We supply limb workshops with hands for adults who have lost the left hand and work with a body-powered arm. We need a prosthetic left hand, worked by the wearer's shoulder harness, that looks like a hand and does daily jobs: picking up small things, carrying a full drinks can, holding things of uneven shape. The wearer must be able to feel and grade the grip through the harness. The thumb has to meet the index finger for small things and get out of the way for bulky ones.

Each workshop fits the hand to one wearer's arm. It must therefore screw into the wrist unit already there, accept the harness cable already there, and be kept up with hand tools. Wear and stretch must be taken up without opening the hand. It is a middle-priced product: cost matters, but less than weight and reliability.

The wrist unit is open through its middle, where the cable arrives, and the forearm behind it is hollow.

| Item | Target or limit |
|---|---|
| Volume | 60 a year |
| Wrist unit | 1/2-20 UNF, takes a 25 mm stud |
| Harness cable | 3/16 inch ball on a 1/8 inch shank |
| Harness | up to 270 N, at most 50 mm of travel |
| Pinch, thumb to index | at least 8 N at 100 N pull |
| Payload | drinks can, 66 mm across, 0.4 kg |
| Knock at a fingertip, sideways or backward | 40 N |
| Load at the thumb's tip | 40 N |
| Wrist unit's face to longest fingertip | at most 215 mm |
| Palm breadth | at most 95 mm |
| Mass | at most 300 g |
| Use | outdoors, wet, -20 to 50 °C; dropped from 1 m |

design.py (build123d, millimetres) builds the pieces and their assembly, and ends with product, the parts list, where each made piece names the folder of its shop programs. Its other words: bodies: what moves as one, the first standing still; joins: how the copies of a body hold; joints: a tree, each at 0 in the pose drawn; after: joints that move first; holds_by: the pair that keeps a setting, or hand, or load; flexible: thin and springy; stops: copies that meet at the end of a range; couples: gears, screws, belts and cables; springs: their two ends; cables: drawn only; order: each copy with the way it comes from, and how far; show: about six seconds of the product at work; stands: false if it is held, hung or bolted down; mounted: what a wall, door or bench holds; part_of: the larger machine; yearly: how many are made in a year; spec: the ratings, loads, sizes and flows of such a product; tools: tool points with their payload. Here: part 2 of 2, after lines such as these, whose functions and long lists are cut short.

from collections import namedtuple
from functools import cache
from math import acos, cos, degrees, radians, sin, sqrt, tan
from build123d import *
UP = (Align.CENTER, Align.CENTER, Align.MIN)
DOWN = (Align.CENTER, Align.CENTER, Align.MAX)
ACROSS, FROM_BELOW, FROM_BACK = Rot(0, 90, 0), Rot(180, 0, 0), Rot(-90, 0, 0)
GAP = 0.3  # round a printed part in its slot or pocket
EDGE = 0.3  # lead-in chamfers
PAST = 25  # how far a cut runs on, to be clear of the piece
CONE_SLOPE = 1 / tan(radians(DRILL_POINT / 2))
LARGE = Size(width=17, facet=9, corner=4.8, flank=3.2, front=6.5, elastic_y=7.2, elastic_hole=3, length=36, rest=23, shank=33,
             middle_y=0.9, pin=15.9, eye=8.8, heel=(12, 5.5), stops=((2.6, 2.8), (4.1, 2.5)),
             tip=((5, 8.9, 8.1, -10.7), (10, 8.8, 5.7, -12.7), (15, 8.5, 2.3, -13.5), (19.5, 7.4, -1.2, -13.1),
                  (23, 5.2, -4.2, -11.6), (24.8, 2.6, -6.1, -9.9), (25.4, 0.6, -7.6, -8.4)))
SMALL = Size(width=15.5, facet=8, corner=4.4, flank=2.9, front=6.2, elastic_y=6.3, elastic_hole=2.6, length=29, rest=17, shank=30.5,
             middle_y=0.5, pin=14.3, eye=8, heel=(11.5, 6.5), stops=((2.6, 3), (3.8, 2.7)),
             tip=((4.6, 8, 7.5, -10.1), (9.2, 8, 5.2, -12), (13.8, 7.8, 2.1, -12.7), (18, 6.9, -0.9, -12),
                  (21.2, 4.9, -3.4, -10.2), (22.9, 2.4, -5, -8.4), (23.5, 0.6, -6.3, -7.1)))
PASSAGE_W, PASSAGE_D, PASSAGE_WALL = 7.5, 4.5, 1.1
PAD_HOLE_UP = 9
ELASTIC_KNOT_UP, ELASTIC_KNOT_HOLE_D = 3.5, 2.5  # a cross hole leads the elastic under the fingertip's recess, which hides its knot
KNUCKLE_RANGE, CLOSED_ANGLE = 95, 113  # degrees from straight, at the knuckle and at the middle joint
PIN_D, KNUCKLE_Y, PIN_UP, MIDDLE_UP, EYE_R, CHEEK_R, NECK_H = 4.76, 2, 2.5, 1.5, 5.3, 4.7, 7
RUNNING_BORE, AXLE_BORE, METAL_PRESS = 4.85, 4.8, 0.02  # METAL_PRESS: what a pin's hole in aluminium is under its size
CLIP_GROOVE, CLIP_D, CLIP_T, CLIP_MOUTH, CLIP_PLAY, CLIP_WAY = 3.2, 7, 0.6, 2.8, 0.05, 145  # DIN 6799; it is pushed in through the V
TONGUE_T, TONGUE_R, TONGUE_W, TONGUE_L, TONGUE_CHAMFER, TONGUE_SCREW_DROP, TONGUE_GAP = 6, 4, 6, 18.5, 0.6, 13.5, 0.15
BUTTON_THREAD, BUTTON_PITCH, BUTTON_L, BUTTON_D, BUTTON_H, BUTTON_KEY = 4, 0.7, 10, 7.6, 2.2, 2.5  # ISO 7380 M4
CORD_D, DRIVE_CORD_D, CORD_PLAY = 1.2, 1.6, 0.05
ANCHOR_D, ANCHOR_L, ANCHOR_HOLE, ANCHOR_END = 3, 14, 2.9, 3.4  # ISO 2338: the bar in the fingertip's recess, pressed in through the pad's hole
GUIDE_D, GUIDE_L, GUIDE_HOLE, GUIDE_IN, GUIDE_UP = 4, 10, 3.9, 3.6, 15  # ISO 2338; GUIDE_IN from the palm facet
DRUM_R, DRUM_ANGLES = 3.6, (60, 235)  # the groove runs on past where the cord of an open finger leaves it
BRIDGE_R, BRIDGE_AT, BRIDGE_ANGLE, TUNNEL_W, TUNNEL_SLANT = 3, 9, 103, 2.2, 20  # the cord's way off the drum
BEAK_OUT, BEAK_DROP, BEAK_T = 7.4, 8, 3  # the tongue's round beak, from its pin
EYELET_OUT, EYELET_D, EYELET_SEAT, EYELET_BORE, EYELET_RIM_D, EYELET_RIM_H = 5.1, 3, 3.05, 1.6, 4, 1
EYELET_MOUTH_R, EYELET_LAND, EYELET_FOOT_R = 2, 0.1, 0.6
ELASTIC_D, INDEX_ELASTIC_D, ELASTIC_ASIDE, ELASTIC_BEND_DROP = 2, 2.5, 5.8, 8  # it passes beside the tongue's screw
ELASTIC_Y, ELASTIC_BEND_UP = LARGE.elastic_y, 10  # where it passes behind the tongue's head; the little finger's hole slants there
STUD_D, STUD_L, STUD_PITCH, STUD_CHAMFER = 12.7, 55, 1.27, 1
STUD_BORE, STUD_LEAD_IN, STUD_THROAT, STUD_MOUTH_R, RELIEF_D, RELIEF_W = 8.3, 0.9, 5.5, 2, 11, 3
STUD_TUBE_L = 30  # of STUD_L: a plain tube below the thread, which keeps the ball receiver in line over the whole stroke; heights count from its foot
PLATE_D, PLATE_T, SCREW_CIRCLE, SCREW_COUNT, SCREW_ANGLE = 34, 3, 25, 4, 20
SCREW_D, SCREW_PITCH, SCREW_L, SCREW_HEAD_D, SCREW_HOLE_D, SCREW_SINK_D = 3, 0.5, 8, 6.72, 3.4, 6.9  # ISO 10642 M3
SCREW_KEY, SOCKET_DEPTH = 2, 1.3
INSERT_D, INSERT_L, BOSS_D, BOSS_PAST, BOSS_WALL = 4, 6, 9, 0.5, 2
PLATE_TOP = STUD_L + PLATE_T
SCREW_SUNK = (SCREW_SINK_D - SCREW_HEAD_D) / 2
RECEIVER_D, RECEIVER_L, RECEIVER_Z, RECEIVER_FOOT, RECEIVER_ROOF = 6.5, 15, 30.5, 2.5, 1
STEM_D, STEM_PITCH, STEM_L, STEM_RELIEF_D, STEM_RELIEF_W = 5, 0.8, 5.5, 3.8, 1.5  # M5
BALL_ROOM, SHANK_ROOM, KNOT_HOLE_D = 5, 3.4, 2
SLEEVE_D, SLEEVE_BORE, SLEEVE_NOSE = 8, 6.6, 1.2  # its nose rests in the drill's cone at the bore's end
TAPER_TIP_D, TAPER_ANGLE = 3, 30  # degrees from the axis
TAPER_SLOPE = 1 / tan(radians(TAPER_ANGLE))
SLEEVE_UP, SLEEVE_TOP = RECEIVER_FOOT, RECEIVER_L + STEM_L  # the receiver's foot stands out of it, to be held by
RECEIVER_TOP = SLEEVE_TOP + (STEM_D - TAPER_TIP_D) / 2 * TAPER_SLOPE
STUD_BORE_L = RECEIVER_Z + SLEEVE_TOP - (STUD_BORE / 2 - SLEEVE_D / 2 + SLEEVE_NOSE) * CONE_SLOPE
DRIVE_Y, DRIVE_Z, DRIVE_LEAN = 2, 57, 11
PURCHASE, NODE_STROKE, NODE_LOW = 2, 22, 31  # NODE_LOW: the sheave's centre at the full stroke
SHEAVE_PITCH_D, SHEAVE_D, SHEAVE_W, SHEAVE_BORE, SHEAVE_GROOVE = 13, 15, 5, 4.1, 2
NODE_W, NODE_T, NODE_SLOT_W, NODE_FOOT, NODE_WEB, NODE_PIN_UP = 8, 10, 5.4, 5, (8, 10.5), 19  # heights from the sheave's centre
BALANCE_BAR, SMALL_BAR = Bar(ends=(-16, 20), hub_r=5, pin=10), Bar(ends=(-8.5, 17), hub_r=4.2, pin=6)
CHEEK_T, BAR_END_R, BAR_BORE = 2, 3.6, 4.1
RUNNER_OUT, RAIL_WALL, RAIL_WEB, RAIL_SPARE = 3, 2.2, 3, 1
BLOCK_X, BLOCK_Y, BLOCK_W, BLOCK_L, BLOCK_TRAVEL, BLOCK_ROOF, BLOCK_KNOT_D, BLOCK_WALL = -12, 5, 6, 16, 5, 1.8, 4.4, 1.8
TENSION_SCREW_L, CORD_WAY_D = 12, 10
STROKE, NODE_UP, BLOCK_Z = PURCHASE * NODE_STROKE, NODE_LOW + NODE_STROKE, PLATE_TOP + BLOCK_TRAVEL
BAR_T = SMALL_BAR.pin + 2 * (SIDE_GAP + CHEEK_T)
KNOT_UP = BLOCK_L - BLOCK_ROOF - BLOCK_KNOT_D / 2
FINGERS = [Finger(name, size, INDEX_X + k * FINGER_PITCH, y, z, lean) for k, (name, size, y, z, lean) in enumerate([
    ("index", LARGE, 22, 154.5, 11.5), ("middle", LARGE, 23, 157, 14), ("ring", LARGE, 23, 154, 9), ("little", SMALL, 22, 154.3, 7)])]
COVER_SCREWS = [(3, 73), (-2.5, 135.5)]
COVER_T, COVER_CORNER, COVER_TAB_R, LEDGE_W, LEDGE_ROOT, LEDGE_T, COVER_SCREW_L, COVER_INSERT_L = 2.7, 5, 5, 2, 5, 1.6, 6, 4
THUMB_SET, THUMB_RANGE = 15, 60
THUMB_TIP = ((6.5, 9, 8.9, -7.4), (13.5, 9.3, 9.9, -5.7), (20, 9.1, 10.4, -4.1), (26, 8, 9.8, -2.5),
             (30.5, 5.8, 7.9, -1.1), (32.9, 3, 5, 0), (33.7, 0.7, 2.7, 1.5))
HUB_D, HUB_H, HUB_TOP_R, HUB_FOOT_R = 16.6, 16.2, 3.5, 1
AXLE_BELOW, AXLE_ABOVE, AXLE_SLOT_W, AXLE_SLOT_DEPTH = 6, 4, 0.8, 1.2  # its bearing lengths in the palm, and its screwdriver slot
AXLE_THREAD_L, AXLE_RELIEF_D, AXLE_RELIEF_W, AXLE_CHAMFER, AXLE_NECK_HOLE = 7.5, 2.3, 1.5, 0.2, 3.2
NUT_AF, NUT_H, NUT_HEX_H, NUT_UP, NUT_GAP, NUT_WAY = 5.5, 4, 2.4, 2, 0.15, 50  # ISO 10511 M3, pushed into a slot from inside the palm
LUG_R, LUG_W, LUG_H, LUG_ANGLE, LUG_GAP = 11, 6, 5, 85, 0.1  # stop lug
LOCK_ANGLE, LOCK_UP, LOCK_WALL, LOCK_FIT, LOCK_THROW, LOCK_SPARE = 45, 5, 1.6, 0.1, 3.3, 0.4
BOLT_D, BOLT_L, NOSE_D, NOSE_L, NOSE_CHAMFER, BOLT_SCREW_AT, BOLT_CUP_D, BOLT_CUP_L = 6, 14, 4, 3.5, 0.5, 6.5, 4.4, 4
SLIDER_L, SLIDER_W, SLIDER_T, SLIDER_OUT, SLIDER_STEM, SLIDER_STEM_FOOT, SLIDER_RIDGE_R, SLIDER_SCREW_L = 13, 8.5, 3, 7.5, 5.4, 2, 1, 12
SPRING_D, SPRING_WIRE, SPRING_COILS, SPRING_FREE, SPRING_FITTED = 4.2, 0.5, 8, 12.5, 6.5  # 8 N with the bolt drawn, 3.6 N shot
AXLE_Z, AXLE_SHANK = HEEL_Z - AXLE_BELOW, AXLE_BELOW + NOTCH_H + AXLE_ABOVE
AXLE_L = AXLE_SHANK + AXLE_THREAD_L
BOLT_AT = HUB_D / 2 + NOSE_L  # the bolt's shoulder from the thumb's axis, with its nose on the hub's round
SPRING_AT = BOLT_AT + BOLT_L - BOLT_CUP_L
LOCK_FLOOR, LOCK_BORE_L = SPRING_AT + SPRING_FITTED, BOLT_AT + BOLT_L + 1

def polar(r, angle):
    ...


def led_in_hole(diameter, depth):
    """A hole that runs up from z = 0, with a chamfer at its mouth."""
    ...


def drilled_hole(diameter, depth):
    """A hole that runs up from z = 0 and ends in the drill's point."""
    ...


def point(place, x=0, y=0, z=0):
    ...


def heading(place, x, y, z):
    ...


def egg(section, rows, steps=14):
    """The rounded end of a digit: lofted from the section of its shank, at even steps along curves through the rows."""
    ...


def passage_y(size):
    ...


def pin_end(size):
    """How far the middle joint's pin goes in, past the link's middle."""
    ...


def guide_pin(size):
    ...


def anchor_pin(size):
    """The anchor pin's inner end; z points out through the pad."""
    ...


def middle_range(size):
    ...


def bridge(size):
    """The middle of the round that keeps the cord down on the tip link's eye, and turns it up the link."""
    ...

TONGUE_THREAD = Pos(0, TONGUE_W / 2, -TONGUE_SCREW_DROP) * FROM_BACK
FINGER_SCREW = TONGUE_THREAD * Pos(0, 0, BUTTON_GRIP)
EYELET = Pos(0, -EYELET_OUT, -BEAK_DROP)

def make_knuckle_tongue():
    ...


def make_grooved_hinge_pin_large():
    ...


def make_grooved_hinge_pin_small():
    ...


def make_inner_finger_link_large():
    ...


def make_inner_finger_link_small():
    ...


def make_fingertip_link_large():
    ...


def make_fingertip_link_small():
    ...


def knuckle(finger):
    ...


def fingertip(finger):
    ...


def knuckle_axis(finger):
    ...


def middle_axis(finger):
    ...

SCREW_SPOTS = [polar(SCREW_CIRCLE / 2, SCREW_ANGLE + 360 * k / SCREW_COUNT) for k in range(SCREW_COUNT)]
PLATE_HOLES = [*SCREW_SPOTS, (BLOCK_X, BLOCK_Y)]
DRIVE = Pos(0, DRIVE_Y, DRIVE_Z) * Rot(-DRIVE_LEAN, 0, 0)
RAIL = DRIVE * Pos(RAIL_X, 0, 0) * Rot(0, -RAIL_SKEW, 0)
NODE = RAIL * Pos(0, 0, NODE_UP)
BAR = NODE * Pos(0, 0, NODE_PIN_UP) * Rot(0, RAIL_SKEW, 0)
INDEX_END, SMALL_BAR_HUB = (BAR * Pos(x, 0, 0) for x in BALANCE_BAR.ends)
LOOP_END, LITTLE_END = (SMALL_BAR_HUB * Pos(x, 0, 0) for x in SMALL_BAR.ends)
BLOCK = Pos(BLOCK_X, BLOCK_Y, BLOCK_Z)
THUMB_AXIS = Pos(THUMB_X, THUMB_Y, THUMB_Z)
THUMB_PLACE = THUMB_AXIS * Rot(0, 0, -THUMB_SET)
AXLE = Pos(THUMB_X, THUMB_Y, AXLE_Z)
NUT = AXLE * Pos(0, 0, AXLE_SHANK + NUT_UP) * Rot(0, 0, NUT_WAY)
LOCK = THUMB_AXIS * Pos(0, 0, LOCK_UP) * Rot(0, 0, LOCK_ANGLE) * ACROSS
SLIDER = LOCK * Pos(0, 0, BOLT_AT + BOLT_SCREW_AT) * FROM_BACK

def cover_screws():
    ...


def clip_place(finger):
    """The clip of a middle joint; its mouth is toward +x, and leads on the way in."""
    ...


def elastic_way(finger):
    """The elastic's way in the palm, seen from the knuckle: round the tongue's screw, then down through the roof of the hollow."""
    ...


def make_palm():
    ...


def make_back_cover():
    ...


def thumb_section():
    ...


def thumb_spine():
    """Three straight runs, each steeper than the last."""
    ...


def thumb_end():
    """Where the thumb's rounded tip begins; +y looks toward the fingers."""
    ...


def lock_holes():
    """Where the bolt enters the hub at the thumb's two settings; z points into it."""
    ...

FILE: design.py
def make_thumb():
    spine = thumb_spine()
    with BuildPart() as part:
        Cylinder(HUB_D / 2, HUB_H, align=UP)
        fillet(part.edges().sort_by(Axis.Z)[-1], HUB_TOP_R)
        fillet(part.edges().sort_by(Axis.Z)[0], HUB_FOOT_R)
        sweep(Plane(spine @ 0, (1, 0, 0), spine % 0) * thumb_section(), path=spine)
        add(thumb_end() * egg(thumb_section(), THUMB_TIP))
        with BuildSketch(Plane.XY.offset(HUB_H - LUG_H)):
            Rectangle(2 * LUG_R, LUG_W, rotation=LUG_ANGLE, align=(Align.MIN, Align.CENTER))
            Circle(LUG_R, mode=Mode.INTERSECT)
        extrude(amount=LUG_H)
        with Locations(*lock_holes()):
            add(drilled_hole(NOSE_D + LOCK_FIT, LOCK_THROW), mode=Mode.SUBTRACT)
        add(led_in_hole(RUNNING_BORE, HUB_H), mode=Mode.SUBTRACT)
    return part.part


def make_thumb_axle():
    """It is screwed up into its nut from the wrist's side, until its shoulder seats."""
    r, shank = SCREW_D / 2, PIN_D / 2
    with BuildPart() as axle:
        with BuildSketch(Plane.XZ):
            Polygon((0, 0), (shank - AXLE_CHAMFER, 0), (shank, AXLE_CHAMFER), (shank, AXLE_SHANK - AXLE_CHAMFER), (shank - AXLE_CHAMFER, AXLE_SHANK),
                    (AXLE_RELIEF_D / 2, AXLE_SHANK), (AXLE_RELIEF_D / 2, AXLE_SHANK + AXLE_RELIEF_W), (r, AXLE_SHANK + AXLE_RELIEF_W),
                    (r, AXLE_L - SCREW_PITCH), (r - SCREW_PITCH, AXLE_L), (0, AXLE_L), align=None)
        revolve(axis=Axis.Z)
        Box(AXLE_SLOT_W, PIN_D + 1, AXLE_SLOT_DEPTH, align=UP, mode=Mode.SUBTRACT)
    return axle.part


def make_lock_bolt():
    """The origin lies on its shoulder; the nose points to -z, and the spring stands in a cup in its other end."""
    r, nose = BOLT_D / 2, NOSE_D / 2
    with BuildPart() as bolt:
        with BuildSketch(Plane.XZ):
            Polygon((0, -NOSE_L), (nose - NOSE_CHAMFER, -NOSE_L), (nose, NOSE_CHAMFER - NOSE_L), (nose, 0), (r - EDGE, 0), (r, EDGE), (r, BOLT_L - EDGE),
                    (r - EDGE, BOLT_L), (BOLT_CUP_D / 2, BOLT_L), (BOLT_CUP_D / 2, BOLT_L - BOLT_CUP_L), (0, BOLT_L - BOLT_CUP_L), align=None)
        revolve(axis=Axis.Z)
        with Locations(Pos(0, 0, BOLT_SCREW_AT) * FROM_BACK):
            Cylinder(SCREW_D / 2, BOLT_D + 1, mode=Mode.SUBTRACT)
    return bolt.part


def make_lock_slider():
    """A ridged button; its stem sits astride the bolt, on whose axis the origin lies."""
    with BuildPart() as slider:
        with BuildSketch(Plane.XY.offset(SLIDER_OUT)):
            SlotOverall(SLIDER_L, SLIDER_W, rotation=90)
        extrude(amount=SLIDER_T)
        with Locations((0, 0, SLIDER_OUT + SLIDER_T)):
            with GridLocations(1, SLIDER_L - 3 * SLIDER_RIDGE_R, 1, 2):
                Cylinder(SLIDER_RIDGE_R, SLIDER_W / 2, rotation=(0, 90, 0))
        with Locations((0, 0, SLIDER_OUT)):
            Cylinder(SLIDER_STEM / 2, SLIDER_OUT - SLIDER_STEM_FOOT, align=DOWN)
        Cylinder(BOLT_D / 2, SLIDER_L, rotation=(90, 0, 0), mode=Mode.SUBTRACT)
        with Locations((0, 0, SLIDER_OUT + SLIDER_T)):
            CounterSinkHole(SCREW_HOLE_D / 2, SCREW_SINK_D / 2, SLIDER_SCREW_L, 90)
    return slider.part


def make_lock_spring():
    with BuildPart() as spring:
        Cylinder(SPRING_D / 2, SPRING_FITTED, align=UP)
        Cylinder(SPRING_D / 2 - SPRING_WIRE, SPRING_FITTED, align=UP, mode=Mode.SUBTRACT)
    return spring.part


def make_wrist_stud():
    r, bore, throat = STUD_D / 2, STUD_BORE / 2, STUD_THROAT / 2
    with BuildPart() as stud:
        with BuildSketch(Plane.XZ) as profile:
            Polygon((bore, STUD_LEAD_IN), (bore + STUD_LEAD_IN, 0), (r - STUD_CHAMFER, 0),
                    (r - STUD_CHAMFER, STUD_TUBE_L), (r, STUD_TUBE_L + STUD_CHAMFER), (r, STUD_L - RELIEF_W),
                    (RELIEF_D / 2, STUD_L - RELIEF_W), (RELIEF_D / 2, STUD_L), (PLATE_D / 2, STUD_L), (PLATE_D / 2, PLATE_TOP - EDGE),
                    (PLATE_D / 2 - EDGE, PLATE_TOP), (throat, PLATE_TOP), (throat, STUD_BORE_L + (bore - throat) * CONE_SLOPE), (bore, STUD_BORE_L), align=None)
            fillet(profile.vertices().group_by(Axis.Y)[-1].sort_by(Axis.X)[0], STUD_MOUTH_R)
        revolve(axis=Axis.Z)
        with Locations(*[Pos(x, y, STUD_L) * FROM_BELOW for x, y in PLATE_HOLES]):
            CounterSinkHole(SCREW_HOLE_D / 2, SCREW_SINK_D / 2, PLATE_T + 1, 90)
    return stud.part


def make_ball_receiver():
    """The ball goes in by the window and its shank by the slit; the drive cord's knot lies in the same window, under the stem."""
    r, stem, top = RECEIVER_D / 2, STEM_D / 2, RECEIVER_TOP
    with BuildPart() as receiver:
        with BuildSketch(Plane.XZ):
            Polygon((SHANK_ROOM / 2, 0), (r - EDGE, 0), (r, EDGE), (r, RECEIVER_L - EDGE), (r - EDGE, RECEIVER_L), (STEM_RELIEF_D / 2, RECEIVER_L),
                    (STEM_RELIEF_D / 2, RECEIVER_L + STEM_RELIEF_W), (stem, RECEIVER_L + STEM_RELIEF_W), (stem, SLEEVE_TOP), (TAPER_TIP_D / 2, top),
                    (KNOT_HOLE_D / 2 + EDGE, top), (KNOT_HOLE_D / 2, top - EDGE), (KNOT_HOLE_D / 2, RECEIVER_L / 2), (SHANK_ROOM / 2, RECEIVER_L / 2), align=None)
        revolve(axis=Axis.Z)
        with BuildSketch(Plane.XZ) as window:
            with Locations((0, (RECEIVER_FOOT + RECEIVER_L - RECEIVER_ROOF) / 2)):
                SlotOverall(RECEIVER_L - RECEIVER_FOOT - RECEIVER_ROOF, BALL_ROOM, rotation=90)
        extrude(amount=-RECEIVER_D, mode=Mode.SUBTRACT)
        revolve(split(window.sketch, Plane.YZ, mode=Mode.PRIVATE), Axis.Z, -180, mode=Mode.SUBTRACT)
        Box(SHANK_ROOM, RECEIVER_D, RECEIVER_L / 2, align=(Align.CENTER, Align.MIN, Align.MIN), mode=Mode.SUBTRACT)
    return receiver.part


def make_receiver_sleeve():
    """It is screwed onto the receiver's stem until it seats on the shoulder."""
    r = SLEEVE_D / 2
    with BuildPart() as sleeve:
        with BuildSketch(Plane.XZ):
            Polygon((SLEEVE_BORE / 2, SLEEVE_UP), (r, SLEEVE_UP), (r, SLEEVE_TOP - SLEEVE_NOSE * TAPER_SLOPE), (r - SLEEVE_NOSE, SLEEVE_TOP), (STEM_D / 2, SLEEVE_TOP),
                    (STEM_D / 2, RECEIVER_L), (SLEEVE_BORE / 2, RECEIVER_L), align=None)
        revolve(axis=Axis.Z)
    return sleeve.part


def make_cord_node():
    """A fork for the sheave, on whose axis the origin lies, and over it a round-ended tongue for the balance bar."""
    with BuildPart() as node:
        with Locations((0, 0, -NODE_FOOT)):
            Box(NODE_W, NODE_T, NODE_FOOT + NODE_WEB[1], align=UP)
        with Locations((0, 0, NODE_WEB[0])):
            Box(NODE_W, NODE_SLOT_W, PAST, align=DOWN, mode=Mode.SUBTRACT)
        with BuildSketch(Plane.XZ):
            with Locations((0, NODE_PIN_UP)):
                Circle(NODE_W / 2)
                Rectangle(NODE_W, NODE_PIN_UP - NODE_WEB[1], align=(Align.CENTER, Align.MAX))
        extrude(amount=SMALL_BAR.pin / 2, both=True)
        for z, thick in ((0, NODE_T), (NODE_PIN_UP, SMALL_BAR.pin)):
            with Locations(Pos(0, thick / 2, z) * Rot(90, 0, 0)):
                add(led_in_hole(GUIDE_D - METAL_PRESS, thick), mode=Mode.SUBTRACT)
    return node.part


def make_sheave():
    """The origin lies in its middle."""
    with BuildPart() as sheave:
        with BuildSketch(Plane.XZ) as profile:
            with Locations((SHEAVE_BORE / 2, 0)):
                Rectangle((SHEAVE_D - SHEAVE_BORE) / 2, SHEAVE_W, align=(Align.MIN, Align.CENTER))
            chamfer(profile.vertices().group_by(Axis.X)[0].sort_by(Axis.Y)[-1], EDGE)
            with Locations(((SHEAVE_PITCH_D - DRIVE_CORD_D) / 2, 0)):
                SlotOverall(SHEAVE_D, SHEAVE_GROOVE, align=(Align.MIN, Align.CENTER), mode=Mode.SUBTRACT)
        revolve(axis=Axis.Z)
    return sheave.part


def cheek_slope(bar, x):
    """Degrees from +x to where a cheek's edge toward the end at x leaves the hub."""
    return degrees(acos((bar.hub_r - BAR_END_R) / x))


def cheek(bar):
    """A flat link round a hub and two ends; the origin lies under the hub."""
    with BuildPart() as plate:
        with BuildSketch():
            Circle(bar.hub_r)
            for x in bar.ends:
                with Locations((x, 0)):
                    Circle(BAR_END_R)
                Polygon(*[Vector(at, 0) + Vector(polar(r, way * cheek_slope(bar, x))) for at, r, way in
                          ((0, bar.hub_r, 1), (0, bar.hub_r, -1), (x, BAR_END_R, -1), (x, BAR_END_R, 1))][::1 if x > 0 else -1], align=None)
        extrude(amount=CHEEK_T)
        Hole(BAR_BORE / 2)
        with Locations(*[(x, 0) for x in bar.ends]):
            Hole((GUIDE_D - METAL_PRESS) / 2)
    return plate.part


def make_balance_bar_cheek():
    return cheek(BALANCE_BAR)


def make_small_bar_cheek():
    return cheek(SMALL_BAR)


def make_tension_block():
    """Tapped from below; the drive cord comes in from above, and its knot lies in the cross hole."""
    with BuildPart() as block:
        Box(BLOCK_W, BLOCK_W, BLOCK_L, align=UP)
        Cylinder(SCREW_D / 2, KNOT_UP, align=UP, mode=Mode.SUBTRACT)
        with Locations((0, 0, KNOT_UP)):
            Cylinder(BLOCK_KNOT_D / 2, BLOCK_W, rotation=(90, 0, 0), mode=Mode.SUBTRACT)
        with Locations(Pos(0, 0, BLOCK_L) * FROM_BELOW):
            add(led_in_hole(KNOT_HOLE_D, BLOCK_L - KNOT_UP), mode=Mode.SUBTRACT)
    return block.part


def dowel(diameter, length):
    with BuildPart() as pin:
        Cylinder(diameter / 2, length, align=UP)
        chamfer(pin.edges().filter_by(GeomType.CIRCLE), min(diameter / 10, 0.4))
    return pin.part


def make_hinge_pin_large():
    return dowel(PIN_D, LARGE.pin)


def make_hinge_pin_small():
    return dowel(PIN_D, SMALL.pin)


def make_hinge_clip():
    with BuildPart() as clip:
        with BuildSketch():
            Circle(CLIP_D / 2)
            Circle(CLIP_GROOVE / 2, mode=Mode.SUBTRACT)
            Rectangle(CLIP_D, CLIP_MOUTH, align=(Align.MIN, Align.CENTER), mode=Mode.SUBTRACT)
        extrude(amount=CLIP_T)
    return clip.part


def make_guide_pin():
    return dowel(GUIDE_D, GUIDE_L)


def make_node_pin():
    return dowel(GUIDE_D, NODE_T + 2 * RUNNER_OUT)


def make_bar_pin():
    return dowel(GUIDE_D, BALANCE_BAR.pin)


def make_small_bar_pin():
    return dowel(GUIDE_D, SMALL_BAR.pin)


def make_anchor_pin():
    return dowel(ANCHOR_D, ANCHOR_L)


def make_cord_eyelet():
    """The origin lies under its rim. Its mouth opens like a trumpet's."""
    r, bore, rim = EYELET_D / 2, EYELET_BORE / 2, EYELET_RIM_D / 2
    throat = EYELET_RIM_H - sqrt(EYELET_MOUTH_R ** 2 - (EYELET_MOUTH_R + bore + EYELET_LAND - rim) ** 2)
    with BuildPart() as eyelet:
        with BuildSketch(Plane.XZ) as profile:
            with BuildLine():
                mouth = TangentArc((bore, throat), (rim - EYELET_LAND, EYELET_RIM_H), tangent=(0, 1))
                Polyline(mouth @ 1, (rim, EYELET_RIM_H), (rim, 0), (r, 0), (r, -BEAK_T), (bore, -BEAK_T), mouth @ 0)
            make_face()
            fillet(profile.vertices().group_by(Axis.Y)[0].sort_by(Axis.X)[0], EYELET_FOOT_R)
        revolve(axis=Axis.Z)
    return eyelet.part


def threaded_insert(length):
    with BuildPart() as insert:
        Cylinder(INSERT_D / 2, length, align=DOWN)
        Cylinder(SCREW_D / 2, length, align=DOWN, mode=Mode.SUBTRACT)
    return insert.part


def make_stud_insert():
    return threaded_insert(INSERT_L)


def make_cover_insert():
    return threaded_insert(COVER_INSERT_L)


def make_axle_nut():
    with BuildPart() as nut:
        with BuildSketch():
            RegularPolygon(NUT_AF / 2, 6, major_radius=False)
        extrude(amount=NUT_HEX_H)
        Cylinder(NUT_AF / 2 - NUT_GAP, NUT_H, align=UP)
        fillet(nut.edges().sort_by(Axis.Z)[-1], 2 * EDGE)
        Hole(SCREW_D / 2)
    return nut.part


def make_finger_screw():
    r = BUTTON_THREAD / 2
    with BuildPart() as screw:
        with BuildSketch(Plane.XZ):
            with BuildLine():
                dome = RadiusArc((BUTTON_D / 2, EDGE), (BUTTON_KEY / 2 + EDGE, BUTTON_H), -BUTTON_D / 2)
                Polyline(dome @ 1, (0, BUTTON_H), (0, -BUTTON_L), (r - EDGE, -BUTTON_L), (r, EDGE - BUTTON_L), (r, 0), (BUTTON_D / 2, 0), dome @ 0)
            make_face()
        revolve(axis=Axis.Z)
        with BuildSketch(Plane.XY.offset(BUTTON_H)):
            RegularPolygon(BUTTON_KEY / 2, 6, major_radius=False)
        extrude(amount=-SOCKET_DEPTH, mode=Mode.SUBTRACT)
    return screw.part


def countersunk_screw(length):
    with BuildPart() as screw:
        Cone(SCREW_D / 2, SCREW_HEAD_D / 2, (SCREW_HEAD_D - SCREW_D) / 2, align=DOWN)
        Cylinder(SCREW_D / 2, length, align=DOWN)
        chamfer(screw.edges().sort_by(Axis.Z)[0], EDGE)
        with BuildSketch():
            RegularPolygon(SCREW_KEY / 2, 6, major_radius=False)
        extrude(amount=-SOCKET_DEPTH, mode=Mode.SUBTRACT)
    return screw.part


def make_stud_screw():
    return countersunk_screw(SCREW_L)


def make_cover_screw():
    return countersunk_screw(COVER_SCREW_L)


def make_slider_screw():
    return countersunk_screw(SLIDER_SCREW_L)


def make_tension_screw():
    return countersunk_screw(TENSION_SCREW_L)


def through(place, length):
    """Lays a pin or a cheek across the plane of the drive, starting half that length in front of it."""
    return place * Pos(0, -length / 2, 0) * FROM_BACK


def across_to(end):
    """Lays a pin across a link, with its leading end so far past the middle."""
    return Pos(end, 0, 0) * Rot(0, -90, 0)


if __name__ == "__main__":
    inner, tip, tongue, eyelet = make_inner_finger_link_large(), make_fingertip_link_large(), make_knuckle_tongue(), make_cord_eyelet()
    pin, grooved, clip, guide, anchor = make_hinge_pin_large(), make_grooved_hinge_pin_large(), make_hinge_clip(), make_guide_pin(), make_anchor_pin()
    node_pin, bar_pin, small_pin, bar_cheek, small_cheek = make_node_pin(), make_bar_pin(), make_small_bar_pin(), make_balance_bar_cheek(), make_small_bar_cheek()
    stud_insert, cover_insert = make_stud_insert(), make_cover_insert()
    stud_screw, cover_screw, finger_screw = make_stud_screw(), make_cover_screw(), make_finger_screw()
    assembly = Compound(children=[
        Location() * make_palm(),  # Palm-1
        *[knuckle_axis(f) * tongue for f in FINGERS],  # Knuckle tongue
        *[knuckle_axis(f) * EYELET * eyelet for f in FINGERS],  # Cord eyelet
        *[knuckle_axis(f) * FINGER_SCREW * finger_screw for f in FINGERS],  # Finger screw, thread lock
        *[knuckle(f) * inner for f in FINGERS[:3]],  # Inner finger link large
        knuckle(FINGERS[3]) * make_inner_finger_link_small(),  # Inner finger link small-1
        *[fingertip(f) * tip for f in FINGERS[:3]],  # Fingertip link large
        fingertip(FINGERS[3]) * make_fingertip_link_small(),  # Fingertip link small-1
        *[knuckle_axis(f) * across_to(LARGE.pin / 2) * pin for f in FINGERS[:3]],  # Hinge pin large
        knuckle_axis(FINGERS[3]) * across_to(SMALL.pin / 2) * make_hinge_pin_small(),  # Hinge pin small-1
        *[middle_axis(f) * across_to(pin_end(LARGE)) * grooved for f in FINGERS[:3]],  # Grooved hinge pin large
        middle_axis(FINGERS[3]) * across_to(pin_end(SMALL)) * make_grooved_hinge_pin_small(),  # Grooved hinge pin small-1
        *[clip_place(f) * clip for f in FINGERS],  # Hinge clip
        *[knuckle(f) * guide_pin(f.size) * across_to(GUIDE_L / 2) * guide for f in FINGERS],  # Guide pin
        *[fingertip(f) * anchor_pin(f.size) * anchor for f in FINGERS],  # Anchor pin
        THUMB_PLACE * make_thumb(),  # Thumb-1
        AXLE * make_thumb_axle(),  # Thumb axle-1
        NUT * make_axle_nut(),  # Axle nut-1
        LOCK * Pos(0, 0, BOLT_AT) * make_lock_bolt(),  # Lock bolt-1
        LOCK * Pos(0, 0, SPRING_AT) * make_lock_spring(),  # Lock spring-1
        SLIDER * make_lock_slider(),  # Lock slider-1
        SLIDER * Pos(0, 0, SLIDER_OUT + SLIDER_T - SCREW_SUNK) * make_slider_screw(),  # Slider screw, thread lock-1
        NODE * make_cord_node(),  # Cord node-1
        *[through(NODE * Pos(0, 0, z), NODE_T + 2 * RUNNER_OUT) * node_pin for z in (0, NODE_PIN_UP)],  # Node pin
        NODE * FROM_BACK * make_sheave(),  # Sheave-1
        *[through(BAR, BAR_T) * Pos(0, 0, z) * bar_cheek for z in (0, BAR_T - CHEEK_T)],  # Balance bar cheek
        *[through(end, BALANCE_BAR.pin) * bar_pin for end in (INDEX_END, SMALL_BAR_HUB)],  # Bar pin
        *[through(SMALL_BAR_HUB, SMALL_BAR.pin) * Pos(0, 0, z) * small_cheek for z in (0, SMALL_BAR.pin - CHEEK_T)],  # Small bar cheek
        *[through(end, SMALL_BAR.pin) * small_pin for end in (LOOP_END, LITTLE_END)],  # Small bar pin
        BLOCK * make_tension_block(),  # Tension block-1
        Pos(BLOCK_X, BLOCK_Y, STUD_L + SCREW_SUNK) * FROM_BELOW * make_tension_screw(),  # Tension screw, nylon patch-1
        Location() * make_back_cover(),  # Back cover-1
        *[place * Pos(0, 0, -COVER_T) * cover_insert for place in cover_screws()],  # Cover insert
        *[place * Pos(0, 0, -SCREW_SUNK) * cover_screw for place in cover_screws()],  # Cover screw
        Location() * make_wrist_stud(),  # Wrist stud-1
        Pos(0, 0, RECEIVER_Z) * make_ball_receiver(),  # Ball receiver-1
        Pos(0, 0, RECEIVER_Z) * make_receiver_sleeve(),  # Receiver sleeve-1
        *[Pos(x, y, PLATE_TOP) * FROM_BELOW * stud_insert for x, y in SCREW_SPOTS],  # Stud insert
        *[Pos(x, y, STUD_L + SCREW_SUNK) * FROM_BELOW * stud_screw for x, y in SCREW_SPOTS],  # Stud screw, thread lock
    ])


def link_copy(finger, kind):
    return f"{kind} small-1" if finger.size is SMALL else f"{kind} large-{FINGERS.index(finger) + 1}"


def inner_copy(finger):
    return link_copy(finger, "Inner finger link")


def tip_copy(finger):
    return link_copy(finger, "Fingertip link")


def own_copy(finger, piece):
    return f"{piece}-{FINGERS.index(finger) + 1}"


def knuckle_pin_copy(finger):
    return link_copy(finger, "Hinge pin")


def middle_pin_copy(finger):
    return link_copy(finger, "Grooved hinge pin")


def copies(piece, count):
    return [f"{piece}-{k + 1}" for k in range(count)]


def station(body, place, y, z, slant=0):
    """A point of a cord that runs down a link, slanting toward its back by so many degrees."""
    return [body, point(place, 0, y, z), heading(place, 0, *polar(1, slant - 90))]


def wrap(body, place, r, angles, turn):
    """Points of a cord that goes round an axis along the place's x, with rising (turn 1) or falling (-1) angles from y toward z."""
    return [station(body, place, *polar(r, angle), angle + 90 + 90 * turn) for angle in angles]


def drive_wrap(body, place, r, angles, turn):
    """The same in the drive's plane, with angles from x toward z."""
    return wrap(body, place * Rot(0, 0, -90), r, angles, turn)


def backward(run):
    return [[body, at, -way] for body, at, way in reversed(run)]

def closing_run(finger, end):
    """From the anchor pin, round the bridge and over the eye, behind the guide pin, over the tongue's head and through its eyelet, toward a bar's end."""
    size, tip, inner, r = finger.size, f"{finger.name} tip", f"{finger.name} inner", CORD_D / 2 + CORD_PLAY
    foot = point(knuckle_axis(finger) * EYELET, z=-BEAK_T)
    way, turn = (end.position - foot).normalized(), point(bridge(size), 0, *polar(BRIDGE_R + r, TUNNEL_SLANT))
    return [station(tip, fingertip(finger), passage_y(size), size.shank + PAD_HOLE_UP - ANCHOR_D / 2 - r),
            station(tip, fingertip(finger), passage_y(size), turn.Z + (turn.Y - passage_y(size)) / tan(radians(TUNNEL_SLANT))),
            *wrap(tip, fingertip(finger) * bridge(size), BRIDGE_R + r, (TUNNEL_SLANT, -30, -70), -1),
            station(inner, middle_axis(finger), -DRUM_R - r, 0),
            *wrap(inner, knuckle(finger) * guide_pin(size), GUIDE_D / 2 + r, (0, -10), -1),
            *(station("palm", knuckle_axis(finger) * EYELET, 0, z) for z in (EYELET_RIM_H, EYELET_FOOT_R - BEAK_T)), ["palm", foot + way * BEAK_T, way]]


def finger_cords():
    """Three cords: from the index to the balance bar; from the middle finger round the small bar's pin to the ring finger; from the little finger to its other pin."""
    index, middle, ring, little = FINGERS
    r = (GUIDE_D + CORD_D) / 2 + CORD_PLAY
    return [[*closing_run(index, INDEX_END * Pos(-r, 0, 0)), *drive_wrap("bar", INDEX_END, r, (190, 270, 350), 1)],
            [*closing_run(middle, LOOP_END * Pos(-r, 0, 0)), *drive_wrap("small bar", LOOP_END, r, (200, 270, 340), 1),
             *backward(closing_run(ring, LOOP_END * Pos(r, 0, 0)))],
            [*closing_run(little, LITTLE_END * Pos(r, 0, 0)), *drive_wrap("small bar", LITTLE_END, r, (0, -90, -170), -1)]]


def drive_cord():
    """From its knot in the receiver, over the stud's mouth and round the sheave, to its knot in the tension block."""
    mouth = Pos(0, DRIVE_Y - 2 * CORD_PLAY, PLATE_TOP - STUD_MOUTH_R)
    return [*(["receiver", Vector(0, 0, RECEIVER_Z + z), Vector(Z)] for z in (RECEIVER_L - RECEIVER_ROOF, RECEIVER_TOP)), ["palm", mouth.position, heading(DRIVE, 0, 0, 1)],
            *drive_wrap("node", NODE, SHEAVE_PITCH_D / 2 + CORD_PLAY, (0, 45, 90, 135, 180), 1),
            *(station("palm", BLOCK, 0, z) for z in (BLOCK_L, KNOT_UP))]


def elastic(finger):
    """From its knot under the fingertip's recess, behind both pins, to its knot under the roof of the palm's hollow."""
    size, tip, inner, (mouth, bend, knot) = finger.size, f"{finger.name} tip", f"{finger.name} inner", elastic_way(finger)
    turn, aside = size.shank + ELASTIC_KNOT_UP, (bend - mouth).normalized()
    return [station(tip, fingertip(finger), passage_y(size) + PASSAGE_D / 2, turn, 90), station(tip, fingertip(finger), size.elastic_y - ELASTIC_D, turn, 90),
            *(station(tip, fingertip(finger), size.elastic_y, z) for z in (turn - ELASTIC_D, MIDDLE_UP)),
            *(station(inner, knuckle(finger), size.elastic_y, z) for z in (size.length - ELASTIC_D, ELASTIC_BEND_UP)),
            *(["palm", point(knuckle(finger), *at), heading(knuckle(finger), *way)] for at, way in
              ((mouth + aside, aside), (bend - aside * ELASTIC_D, aside), (bend - Vector(Z) * ELASTIC_D, (0, 0, -1)), (knot, (0, 0, -1))))]


def finger_steps(finger):
    """A finger is pinned together on the bench, dropped into its socket and screwed."""
    along, back, anchor = heading(knuckle(finger), 0, 0, 1), heading(knuckle(finger), 0, 1, 0), fingertip(finger) * anchor_pin(finger.size)
    return [{"group": f"{finger.name} tongue", "steps": [
                {"put": [own_copy(finger, "Knuckle tongue")]},
                {"put": [own_copy(finger, "Cord eyelet")], "path": [along * (BEAK_T + GAP), -back * 10]}]},
            {"group": f"{finger.name} finger", "steps": [
                {"put": [inner_copy(finger)]},
                {"put": [own_copy(finger, "Guide pin")], "from": [-1, 0, 0], "travel": 20},
                {"put": [f"@{finger.name} tongue"], "from": -along, "travel": 15},
                {"put": [knuckle_pin_copy(finger)], "from": [-1, 0, 0], "travel": 20},
                {"put": [tip_copy(finger)], "from": along, "travel": 15},
                {"put": [middle_pin_copy(finger)], "from": [-1, 0, 0], "travel": 20},
                {"put": [own_copy(finger, "Hinge clip")], "from": heading(clip_place(finger), -1, 0, 0), "travel": 20},
                {"put": [own_copy(finger, "Anchor pin")], "from": heading(anchor, 0, 0, 1), "travel": 20}]},
            {"put": [f"@{finger.name} finger"], "from": along, "travel": 30},
            {"put": [own_copy(finger, FINGER_SCREW_NAME)], "from": back, "travel": 20}]


X, Z = [1, 0, 0], [0, 0, 1]
UP_THE_RAIL, TO_THE_COVER = heading(RAIL, 0, 0, 1), heading(DRIVE, 0, 1, 0)
FIST_KNUCKLE, FIST_MIDDLE = 90, 62  # degrees at the full stroke, with the fingertips just short of the palm
BAR_SWING, SMALL_BAR_SWING, BARS_WAY_IN = 30, 45, 2  # degrees when some fingers are held back; how far down the rail the bars are put in
PINCH = 20.9  # the pull at which the index meets the opposed thumb
THUMB_ASIDE, THUMB_WAY_IN = THUMB_SET - THUMB_RANGE, 225  # degrees
HALF_SHUT = {"thumb": THUMB_ASIDE, "pull": 30}
HARNESS_PULL, THUMB_LOAD, FINGER_LOAD = 270, 40, 40  # newtons
INDEX_PAD = fingertip(FINGERS[0]) * Pos(0, LARGE.tip[3][3], LARGE.shank + LARGE.tip[3][0])
THUMB_PAD = THUMB_PLACE * Location(thumb_end()) * Pos(0, THUMB_TIP[2][2], THUMB_TIP[2][0])
PRINTED = {"material": "PA12", "finish": "#9b9b9b plastic"}
TURNED = {"material": "stainless steel 303", "finish": "stainless steel"}
STAINLESS = {"material": "stainless steel 304", "finish": "stainless steel"}
ANODISED = {"material": "aluminium 6061-T6", "finish": "#9b9b9b anodised aluminium"}
STUD_SCREW_NAME, FINGER_SCREW_NAME, SLIDER_SCREW_NAME = "Stud screw, thread lock", "Finger screw, thread lock", "Slider screw, thread lock"
STUD_INSERTS, COVER_INSERTS = copies("Stud insert", SCREW_COUNT), copies("Cover insert", len(COVER_SCREWS))
TENSION_SCREW_NAME = "Tension screw, nylon patch"
NODE_PINS, BAR_PINS, SMALL_BAR_PINS = copies("Node pin", 2), copies("Bar pin", 2), copies("Small bar pin", 2)
BAR_CHEEKS, SMALL_BAR_CHEEKS = copies("Balance bar cheek", 2), copies("Small bar cheek", 2)


def thread(male, d, pitch, start, end):
    return [{"male": male, "d": d, "pitch": pitch, "from": start, "to": end}]


product = {
    "name": "Prosthetic hand, body-powered",
    "yearly": 60,
    "pieces": {
        "Palm": {"folder": "palm", **PRINTED},
        "Back cover": {"folder": "back_cover", **PRINTED},
        "Inner finger link large": {"folder": "inner_finger_link_large", **PRINTED},
        "Inner finger link small": {"folder": "inner_finger_link_small", **PRINTED},
        "Fingertip link large": {"folder": "fingertip_link_large", **PRINTED},
        "Fingertip link small": {"folder": "fingertip_link_small", **PRINTED},
        "Thumb": {"folder": "thumb", **PRINTED},
        "Lock slider": {"folder": "lock_slider", **PRINTED},
        "Knuckle tongue": {"folder": "knuckle_tongue", **ANODISED,
                           "threads": thread(False, BUTTON_THREAD, BUTTON_PITCH, point(TONGUE_THREAD), point(TONGUE_THREAD, z=-TONGUE_W))},
        "Cord node": {"folder": "cord_node", **ANODISED},
        "Balance bar cheek": {"folder": "balance_bar_cheek", **ANODISED},
        "Small bar cheek": {"folder": "small_bar_cheek", **ANODISED},
        "Tension block": {"folder": "tension_block", **ANODISED, "threads": thread(False, SCREW_D, SCREW_PITCH, [0, 0, 0], [0, 0, KNOT_UP - BLOCK_KNOT_D / 2])},
        "Sheave": {"folder": "sheave", "material": "acetal (POM)", "finish": "white plastic"},
        "Wrist stud": {"folder": "wrist_stud", **TURNED, "threads": thread(True, STUD_D, STUD_PITCH, [0, 0, STUD_TUBE_L], [0, 0, STUD_L - RELIEF_W])},
        "Ball receiver": {"folder": "ball_receiver", **TURNED, "threads": thread(True, STEM_D, STEM_PITCH, [0, 0, SLEEVE_TOP], [0, 0, RECEIVER_L + STEM_RELIEF_W])},
        "Receiver sleeve": {"folder": "receiver_sleeve", **ANODISED, "threads": thread(False, STEM_D, STEM_PITCH, [0, 0, RECEIVER_L], [0, 0, SLEEVE_TOP])},
        "Grooved hinge pin large": {"folder": "grooved_hinge_pin_large", **TURNED},
        "Grooved hinge pin small": {"folder": "grooved_hinge_pin_small", **TURNED},
        "Thumb axle": {"folder": "thumb_axle", **TURNED, "threads": thread(True, SCREW_D, SCREW_PITCH, [0, 0, AXLE_L], [0, 0, AXLE_SHANK + AXLE_RELIEF_W])},
        "Lock bolt": {"folder": "lock_bolt", **TURNED,
                      "threads": thread(False, SCREW_D, SCREW_PITCH, [0, BOLT_D / 2, BOLT_SCREW_AT], [0, -BOLT_D / 2, BOLT_SCREW_AT])},
        "Lock spring": {"folder": "lock_spring", **STAINLESS},
        "Hinge pin large": {"bought": "dowel pin 3/16 x 5/8 inch, stainless steel", **STAINLESS, "grams": 2.2},
        "Hinge pin small": {"bought": "dowel pin 3/16 x 9/16 inch, stainless steel", **STAINLESS, "grams": 2},
        "Hinge clip": {"bought": "DIN6799 3.2 A2", **STAINLESS, "flexible": True},
        "Guide pin": {"bought": "ISO2338 4x10 A2", **STAINLESS},
        "Bar pin": {"bought": "ISO2338 4x10 A2", **STAINLESS},
        "Small bar pin": {"bought": "ISO2338 4x6 A2", **STAINLESS},
        "Node pin": {"bought": "ISO2338 4x16 A2", **STAINLESS},
        "Anchor pin": {"bought": "ISO2338 3x14 A2", **STAINLESS},
        "Cord eyelet": {"bought": "flanged ceramic eyelet guide, flange 4, body 3, bore 1.6, 4 long, polished", "material": "ceramic", "finish": "#8c8c8c plastic", "grams": 0.1},
        "Stud insert": {"bought": "INSERT M3x6"},
        "Cover insert": {"bought": "INSERT M3x4"},
        "Axle nut": {"bought": "ISO10511 M3", **STAINLESS},
        STUD_SCREW_NAME: {"bought": "ISO10642 M3x8 A2", **STAINLESS},
        SLIDER_SCREW_NAME: {"bought": "ISO10642 M3x12 A2", **STAINLESS},
        TENSION_SCREW_NAME: {"bought": "ISO10642 M3x12 A2", **STAINLESS},
        "Cover screw": {"bought": "ISO10642 M3x6 A2", **STAINLESS},
        FINGER_SCREW_NAME: {"bought": "ISO7380 M4x10 A2", **STAINLESS},
    },
    "bodies": {
        "palm": ["Palm-1"],
        **{f"{f.name} inner": [inner_copy(f), middle_pin_copy(f), own_copy(f, "Hinge clip"), own_copy(f, "Guide pin")] for f in FINGERS},
        **{f"{f.name} tip": [tip_copy(f), own_copy(f, "Anchor pin")] for f in FINGERS},
        "thumb": ["Thumb-1"],
        "bolt": ["Lock bolt-1", "Lock slider-1", f"{SLIDER_SCREW_NAME}-1"],
        "receiver": ["Ball receiver-1", "Receiver sleeve-1"],
        "node": ["Cord node-1", *NODE_PINS],
        "sheave": ["Sheave-1"],
        "bar": [*BAR_CHEEKS, *BAR_PINS],
        "small bar": [*SMALL_BAR_CHEEKS, *SMALL_BAR_PINS],
    },
    "joins": [
        *([knuckle_pin_copy(f), own_copy(f, "Knuckle tongue"), "press"] for f in FINGERS),
        *([own_copy(f, "Guide pin"), inner_copy(f), "press"] for f in FINGERS),
        *([own_copy(f, "Hinge clip"), middle_pin_copy(f), "snap"] for f in FINGERS),
        *([own_copy(f, "Anchor pin"), tip_copy(f), "press"] for f in FINGERS),
        *([own_copy(f, "Cord eyelet"), own_copy(f, "Knuckle tongue"), "glue"] for f in FINGERS),
        *([pin, "Cord node-1", "press"] for pin in NODE_PINS),
        *([pin, plate, "press"] for pin in BAR_PINS for plate in BAR_CHEEKS),
        *([pin, plate, "press"] for pin in SMALL_BAR_PINS for plate in SMALL_BAR_CHEEKS),
        # The inserts are knurled and melted in with a hot tip
        *([copy, "Palm-1", "press"] for copy in (*STUD_INSERTS, *COVER_INSERTS)),
    ],
    "joints": [
        # The wearer's shoulder holds the pull through the harness, and the elastics draw it back. The hand has no motor, and so no drives.
        {"name": "pull", "type": "cord", "on": "palm", "moves": "receiver", "at": [0, 0, PLATE_TOP], "axis": [0, 0, -1], "range": [0, STROKE],
         "after": {"thumb": THUMB_ASIDE}},
        {"name": "node", "type": "slide", "on": "palm", "moves": "node", "at": NODE.position, "axis": -UP_THE_RAIL, "range": [0, NODE_STROKE]},
        {"name": "sheave", "type": "hinge", "on": "node", "moves": "sheave", "at": NODE.position, "axis": TO_THE_COVER},
        {"name": "bar", "type": "hinge", "on": "node", "moves": "bar", "at": BAR.position, "axis": TO_THE_COVER, "range": [-BAR_SWING, BAR_SWING],
         "after": HALF_SHUT, "holds_by": "load"},
        {"name": "small bar", "type": "hinge", "on": "bar", "moves": "small bar", "at": SMALL_BAR_HUB.position, "axis": TO_THE_COVER,
         "range": [-SMALL_BAR_SWING, SMALL_BAR_SWING], "after": HALF_SHUT, "holds_by": "load"},
        *({"name": f"{f.name} knuckle", "type": "hinge", "on": "palm", "moves": f"{f.name} inner", "at": knuckle_axis(f).position, "axis": X,
           "range": [0, KNUCKLE_RANGE]} for f in FINGERS),
        *({"name": f"{f.name} middle joint", "type": "hinge", "on": f"{f.name} inner", "moves": f"{f.name} tip", "at": middle_axis(f).position, "axis": X,
           "range": [0, middle_range(f.size)]} for f in FINGERS),
        {"name": "thumb", "type": "hinge", "on": "palm", "moves": "thumb", "at": THUMB_AXIS.position, "axis": Z,
         "range": [THUMB_ASIDE, THUMB_SET], "holds_by": ["Lock bolt-1", "Thumb-1"]},
        {"name": "lock", "type": "slide", "on": "palm", "moves": "bolt", "at": point(LOCK, z=BOLT_AT), "axis": heading(LOCK, 0, 0, -1),
         "range": [-LOCK_SPARE, LOCK_THROW], "after": {"thumb": THUMB_SET}},
    ],
    "stops": [
        {"joint": "pull", "at": 0, "between": ["Receiver sleeve-1", "Wrist stud-1"]},
        {"joint": "node", "at": NODE_STROKE, "between": ["Cord node-1", "Palm-1"]},
        *({"joint": f"{f.name} knuckle", "at": at, "between": [inner_copy(f), "Palm-1"]} for f in FINGERS for at in (0, KNUCKLE_RANGE)),
        *({"joint": f"{f.name} middle joint", "at": at, "between": [tip_copy(f), inner_copy(f)]} for f in FINGERS for at in (0, middle_range(f.size))),
        *({"joint": "thumb", "at": at, "between": ["Thumb-1", "Palm-1"]} for at in (THUMB_ASIDE, THUMB_SET)),
        *({"joint": "lock", "at": at, "between": ["Lock slider-1", "Palm-1"]} for at in (-LOCK_SPARE, LOCK_THROW)),
    ],
    "couples": [{"follows": joint, "drive": drive, "ratio": ratio, "cable": True} for joint, drive, ratio in [
        ("node", "pull", 1 / PURCHASE), *((f"{f.name} knuckle", "node", FIST_KNUCKLE / NODE_STROKE) for f in FINGERS),
        *((f"{f.name} middle joint", f"{f.name} knuckle", FIST_MIDDLE / FIST_KNUCKLE) for f in FINGERS)]],
    "springs": [{"copy": "Lock spring-1", "from": ["palm", point(LOCK, z=LOCK_FLOOR)], "to": ["bolt", point(LOCK, z=SPRING_AT)]}],
    # No electrics: the wearer's harness is the supply, up to 270 N on the receiver. 100 N gives a pinch of 9 N, 130 N of 12 N and 270 N of 26 N.
    # Return elastics: shock cord, knotted at 8 N, and at 16 N on the index; the index starts to close at a pull of about 20 N, the others at 35 N.
    # Cords: polyethylene braid. The drive cord breaks at 2400 N and takes 270 N; the others break at 1200 N or more and take up to 360 N.
    "cables": [
        {"d": DRIVE_CORD_D, "finish": "#9b9b9b plastic", "through": drive_cord()},
        *({"d": CORD_D, "finish": "#9b9b9b plastic", "through": cord} for cord in finger_cords()),
        *({"d": ELASTIC_D if k else INDEX_ELASTIC_D, "finish": "dark grey rubber", "through": elastic(f)} for k, f in enumerate(FINGERS)),
    ],
    # The drive cord is knotted in the block before that goes in. Cords and elastics are threaded and tied through the open back, before the cover goes on;
    "order": [
        {"put": ["Palm-1"]},
        {"put": STUD_INSERTS, "from": [0, 0, -1], "travel": 15},
        *({"put": [copy], "from": heading(place, 0, 0, 1), "travel": 15} for copy, place in zip(COVER_INSERTS, cover_screws())),
        {"put": ["Axle nut-1"], "path": [heading(NUT, 20, 0, 0), [20, 0, 10], [0, 35, 0]]},
        {"put": ["Lock spring-1"], "from": heading(LOCK, 0, 0, -1), "travel": 50},
        {"put": ["Lock bolt-1"], "from": heading(LOCK, 0, 0, -1), "travel": 45},
        {"put": ["Lock slider-1"], "from": heading(SLIDER, 0, 0, 1), "travel": 15},
        {"put": [f"{SLIDER_SCREW_NAME}-1"], "from": heading(SLIDER, 0, 0, 1), "travel": 20},
        {"put": ["Thumb-1"], "from": heading(THUMB_AXIS, *polar(1, THUMB_WAY_IN), 0), "travel": 30},
        {"put": ["Thumb axle-1"], "from": [0, 0, -1], "travel": 55},
        *(step for f in FINGERS for step in finger_steps(f)),
        {"put": ["Tension block-1"], "from": [0, 0, -1], "travel": 30},
        {"put": ["Wrist stud-1"], "from": [0, 0, -1], "travel": 10},
        {"put": [*copies(STUD_SCREW_NAME, SCREW_COUNT), f"{TENSION_SCREW_NAME}-1"], "from": [0, 0, -1], "travel": 40},
        {"group": "receiver", "steps": [{"put": ["Ball receiver-1"]}, {"put": ["Receiver sleeve-1"], "from": Z, "travel": 25}]},
        {"put": ["@receiver"], "from": [0, 0, -1], "travel": 55},
        {"group": "small bar", "steps": [{"put": SMALL_BAR_CHEEKS[:1]}, {"put": SMALL_BAR_PINS, "from": TO_THE_COVER, "travel": 10},
                                         {"put": SMALL_BAR_CHEEKS[1:], "from": TO_THE_COVER, "travel": 10}]},
        {"group": "node", "steps": [{"put": ["Cord node-1"]}, {"put": ["Sheave-1"], "from": -UP_THE_RAIL, "travel": 20},
                                    {"put": NODE_PINS, "from": TO_THE_COVER, "travel": 20}]},
        {"group": "bars", "steps": [{"put": BAR_CHEEKS[:1]}, *({"put": put, "from": TO_THE_COVER, "travel": 20}
                                                               for put in (BAR_PINS, ["@small bar"], ["@node"], BAR_CHEEKS[1:]))]},
        {"put": ["@bars"], "path": [-UP_THE_RAIL * BARS_WAY_IN, TO_THE_COVER * 35]},
        {"put": ["Back cover-1"], "from": [0, 1, 0], "travel": 25},
        *({"put": [copy], "from": heading(place, 0, 0, 1), "travel": 15} for copy, place in zip(copies("Cover screw", len(COVER_SCREWS)), cover_screws())),
    ],
    "show": [
        {"move": {"thumb": THUMB_ASIDE}, "seconds": 0.6},
        {"move": {"lock": LOCK_THROW}, "seconds": 0.2},
        {"move": {"pull": STROKE}, "seconds": 1.2},
        {"move": {"pull": 0}, "seconds": 1},
        {"move": {"lock": 0}, "seconds": 0.2},
        {"move": {"thumb": THUMB_SET}, "seconds": 0.7},
        {"move": {"lock": LOCK_THROW}, "seconds": 0.2},
        {"move": {"pull": PINCH}, "seconds": 1},
        {"move": {"pull": 0}, "seconds": 0.8},
        {"move": {"lock": 0}, "seconds": 0.2},
        {"move": {"thumb": 0}, "seconds": 0.3},
    ],
    "tools": [{"on": tip_copy(FINGERS[0]), "at": INDEX_PAD.position, "payload_kg": 0.4}],
    "stands": False,
    "mounted": ["Wrist stud-1"],
    "part_of": "prosthetic arm",
    "spec": {"grams": 280, "mates": [["Wrist stud-1", "1/2-20"]], "use": "held, outdoor, wet", "celsius": [-20, 50], "drop_mm": 1000,
             "work": [{"drive": "pull", "by": "arm", "out": "index knuckle", "travel": FIST_KNUCKLE}],
             "loads": [{"joint": "pull", "newtons": HARNESS_PULL},
                       *({"on": "Thumb-1", "newtons": THUMB_LOAD, "way": heading(THUMB_PAD, *way), "at": THUMB_PAD.position} for way in ((0, -1, 0), X)),
                       *({"on": tip_copy(FINGERS[0]), "newtons": FINGER_LOAD, "way": way, "at": INDEX_PAD.position} for way in (heading(INDEX_PAD, 0, 1, 0), X))]},
}
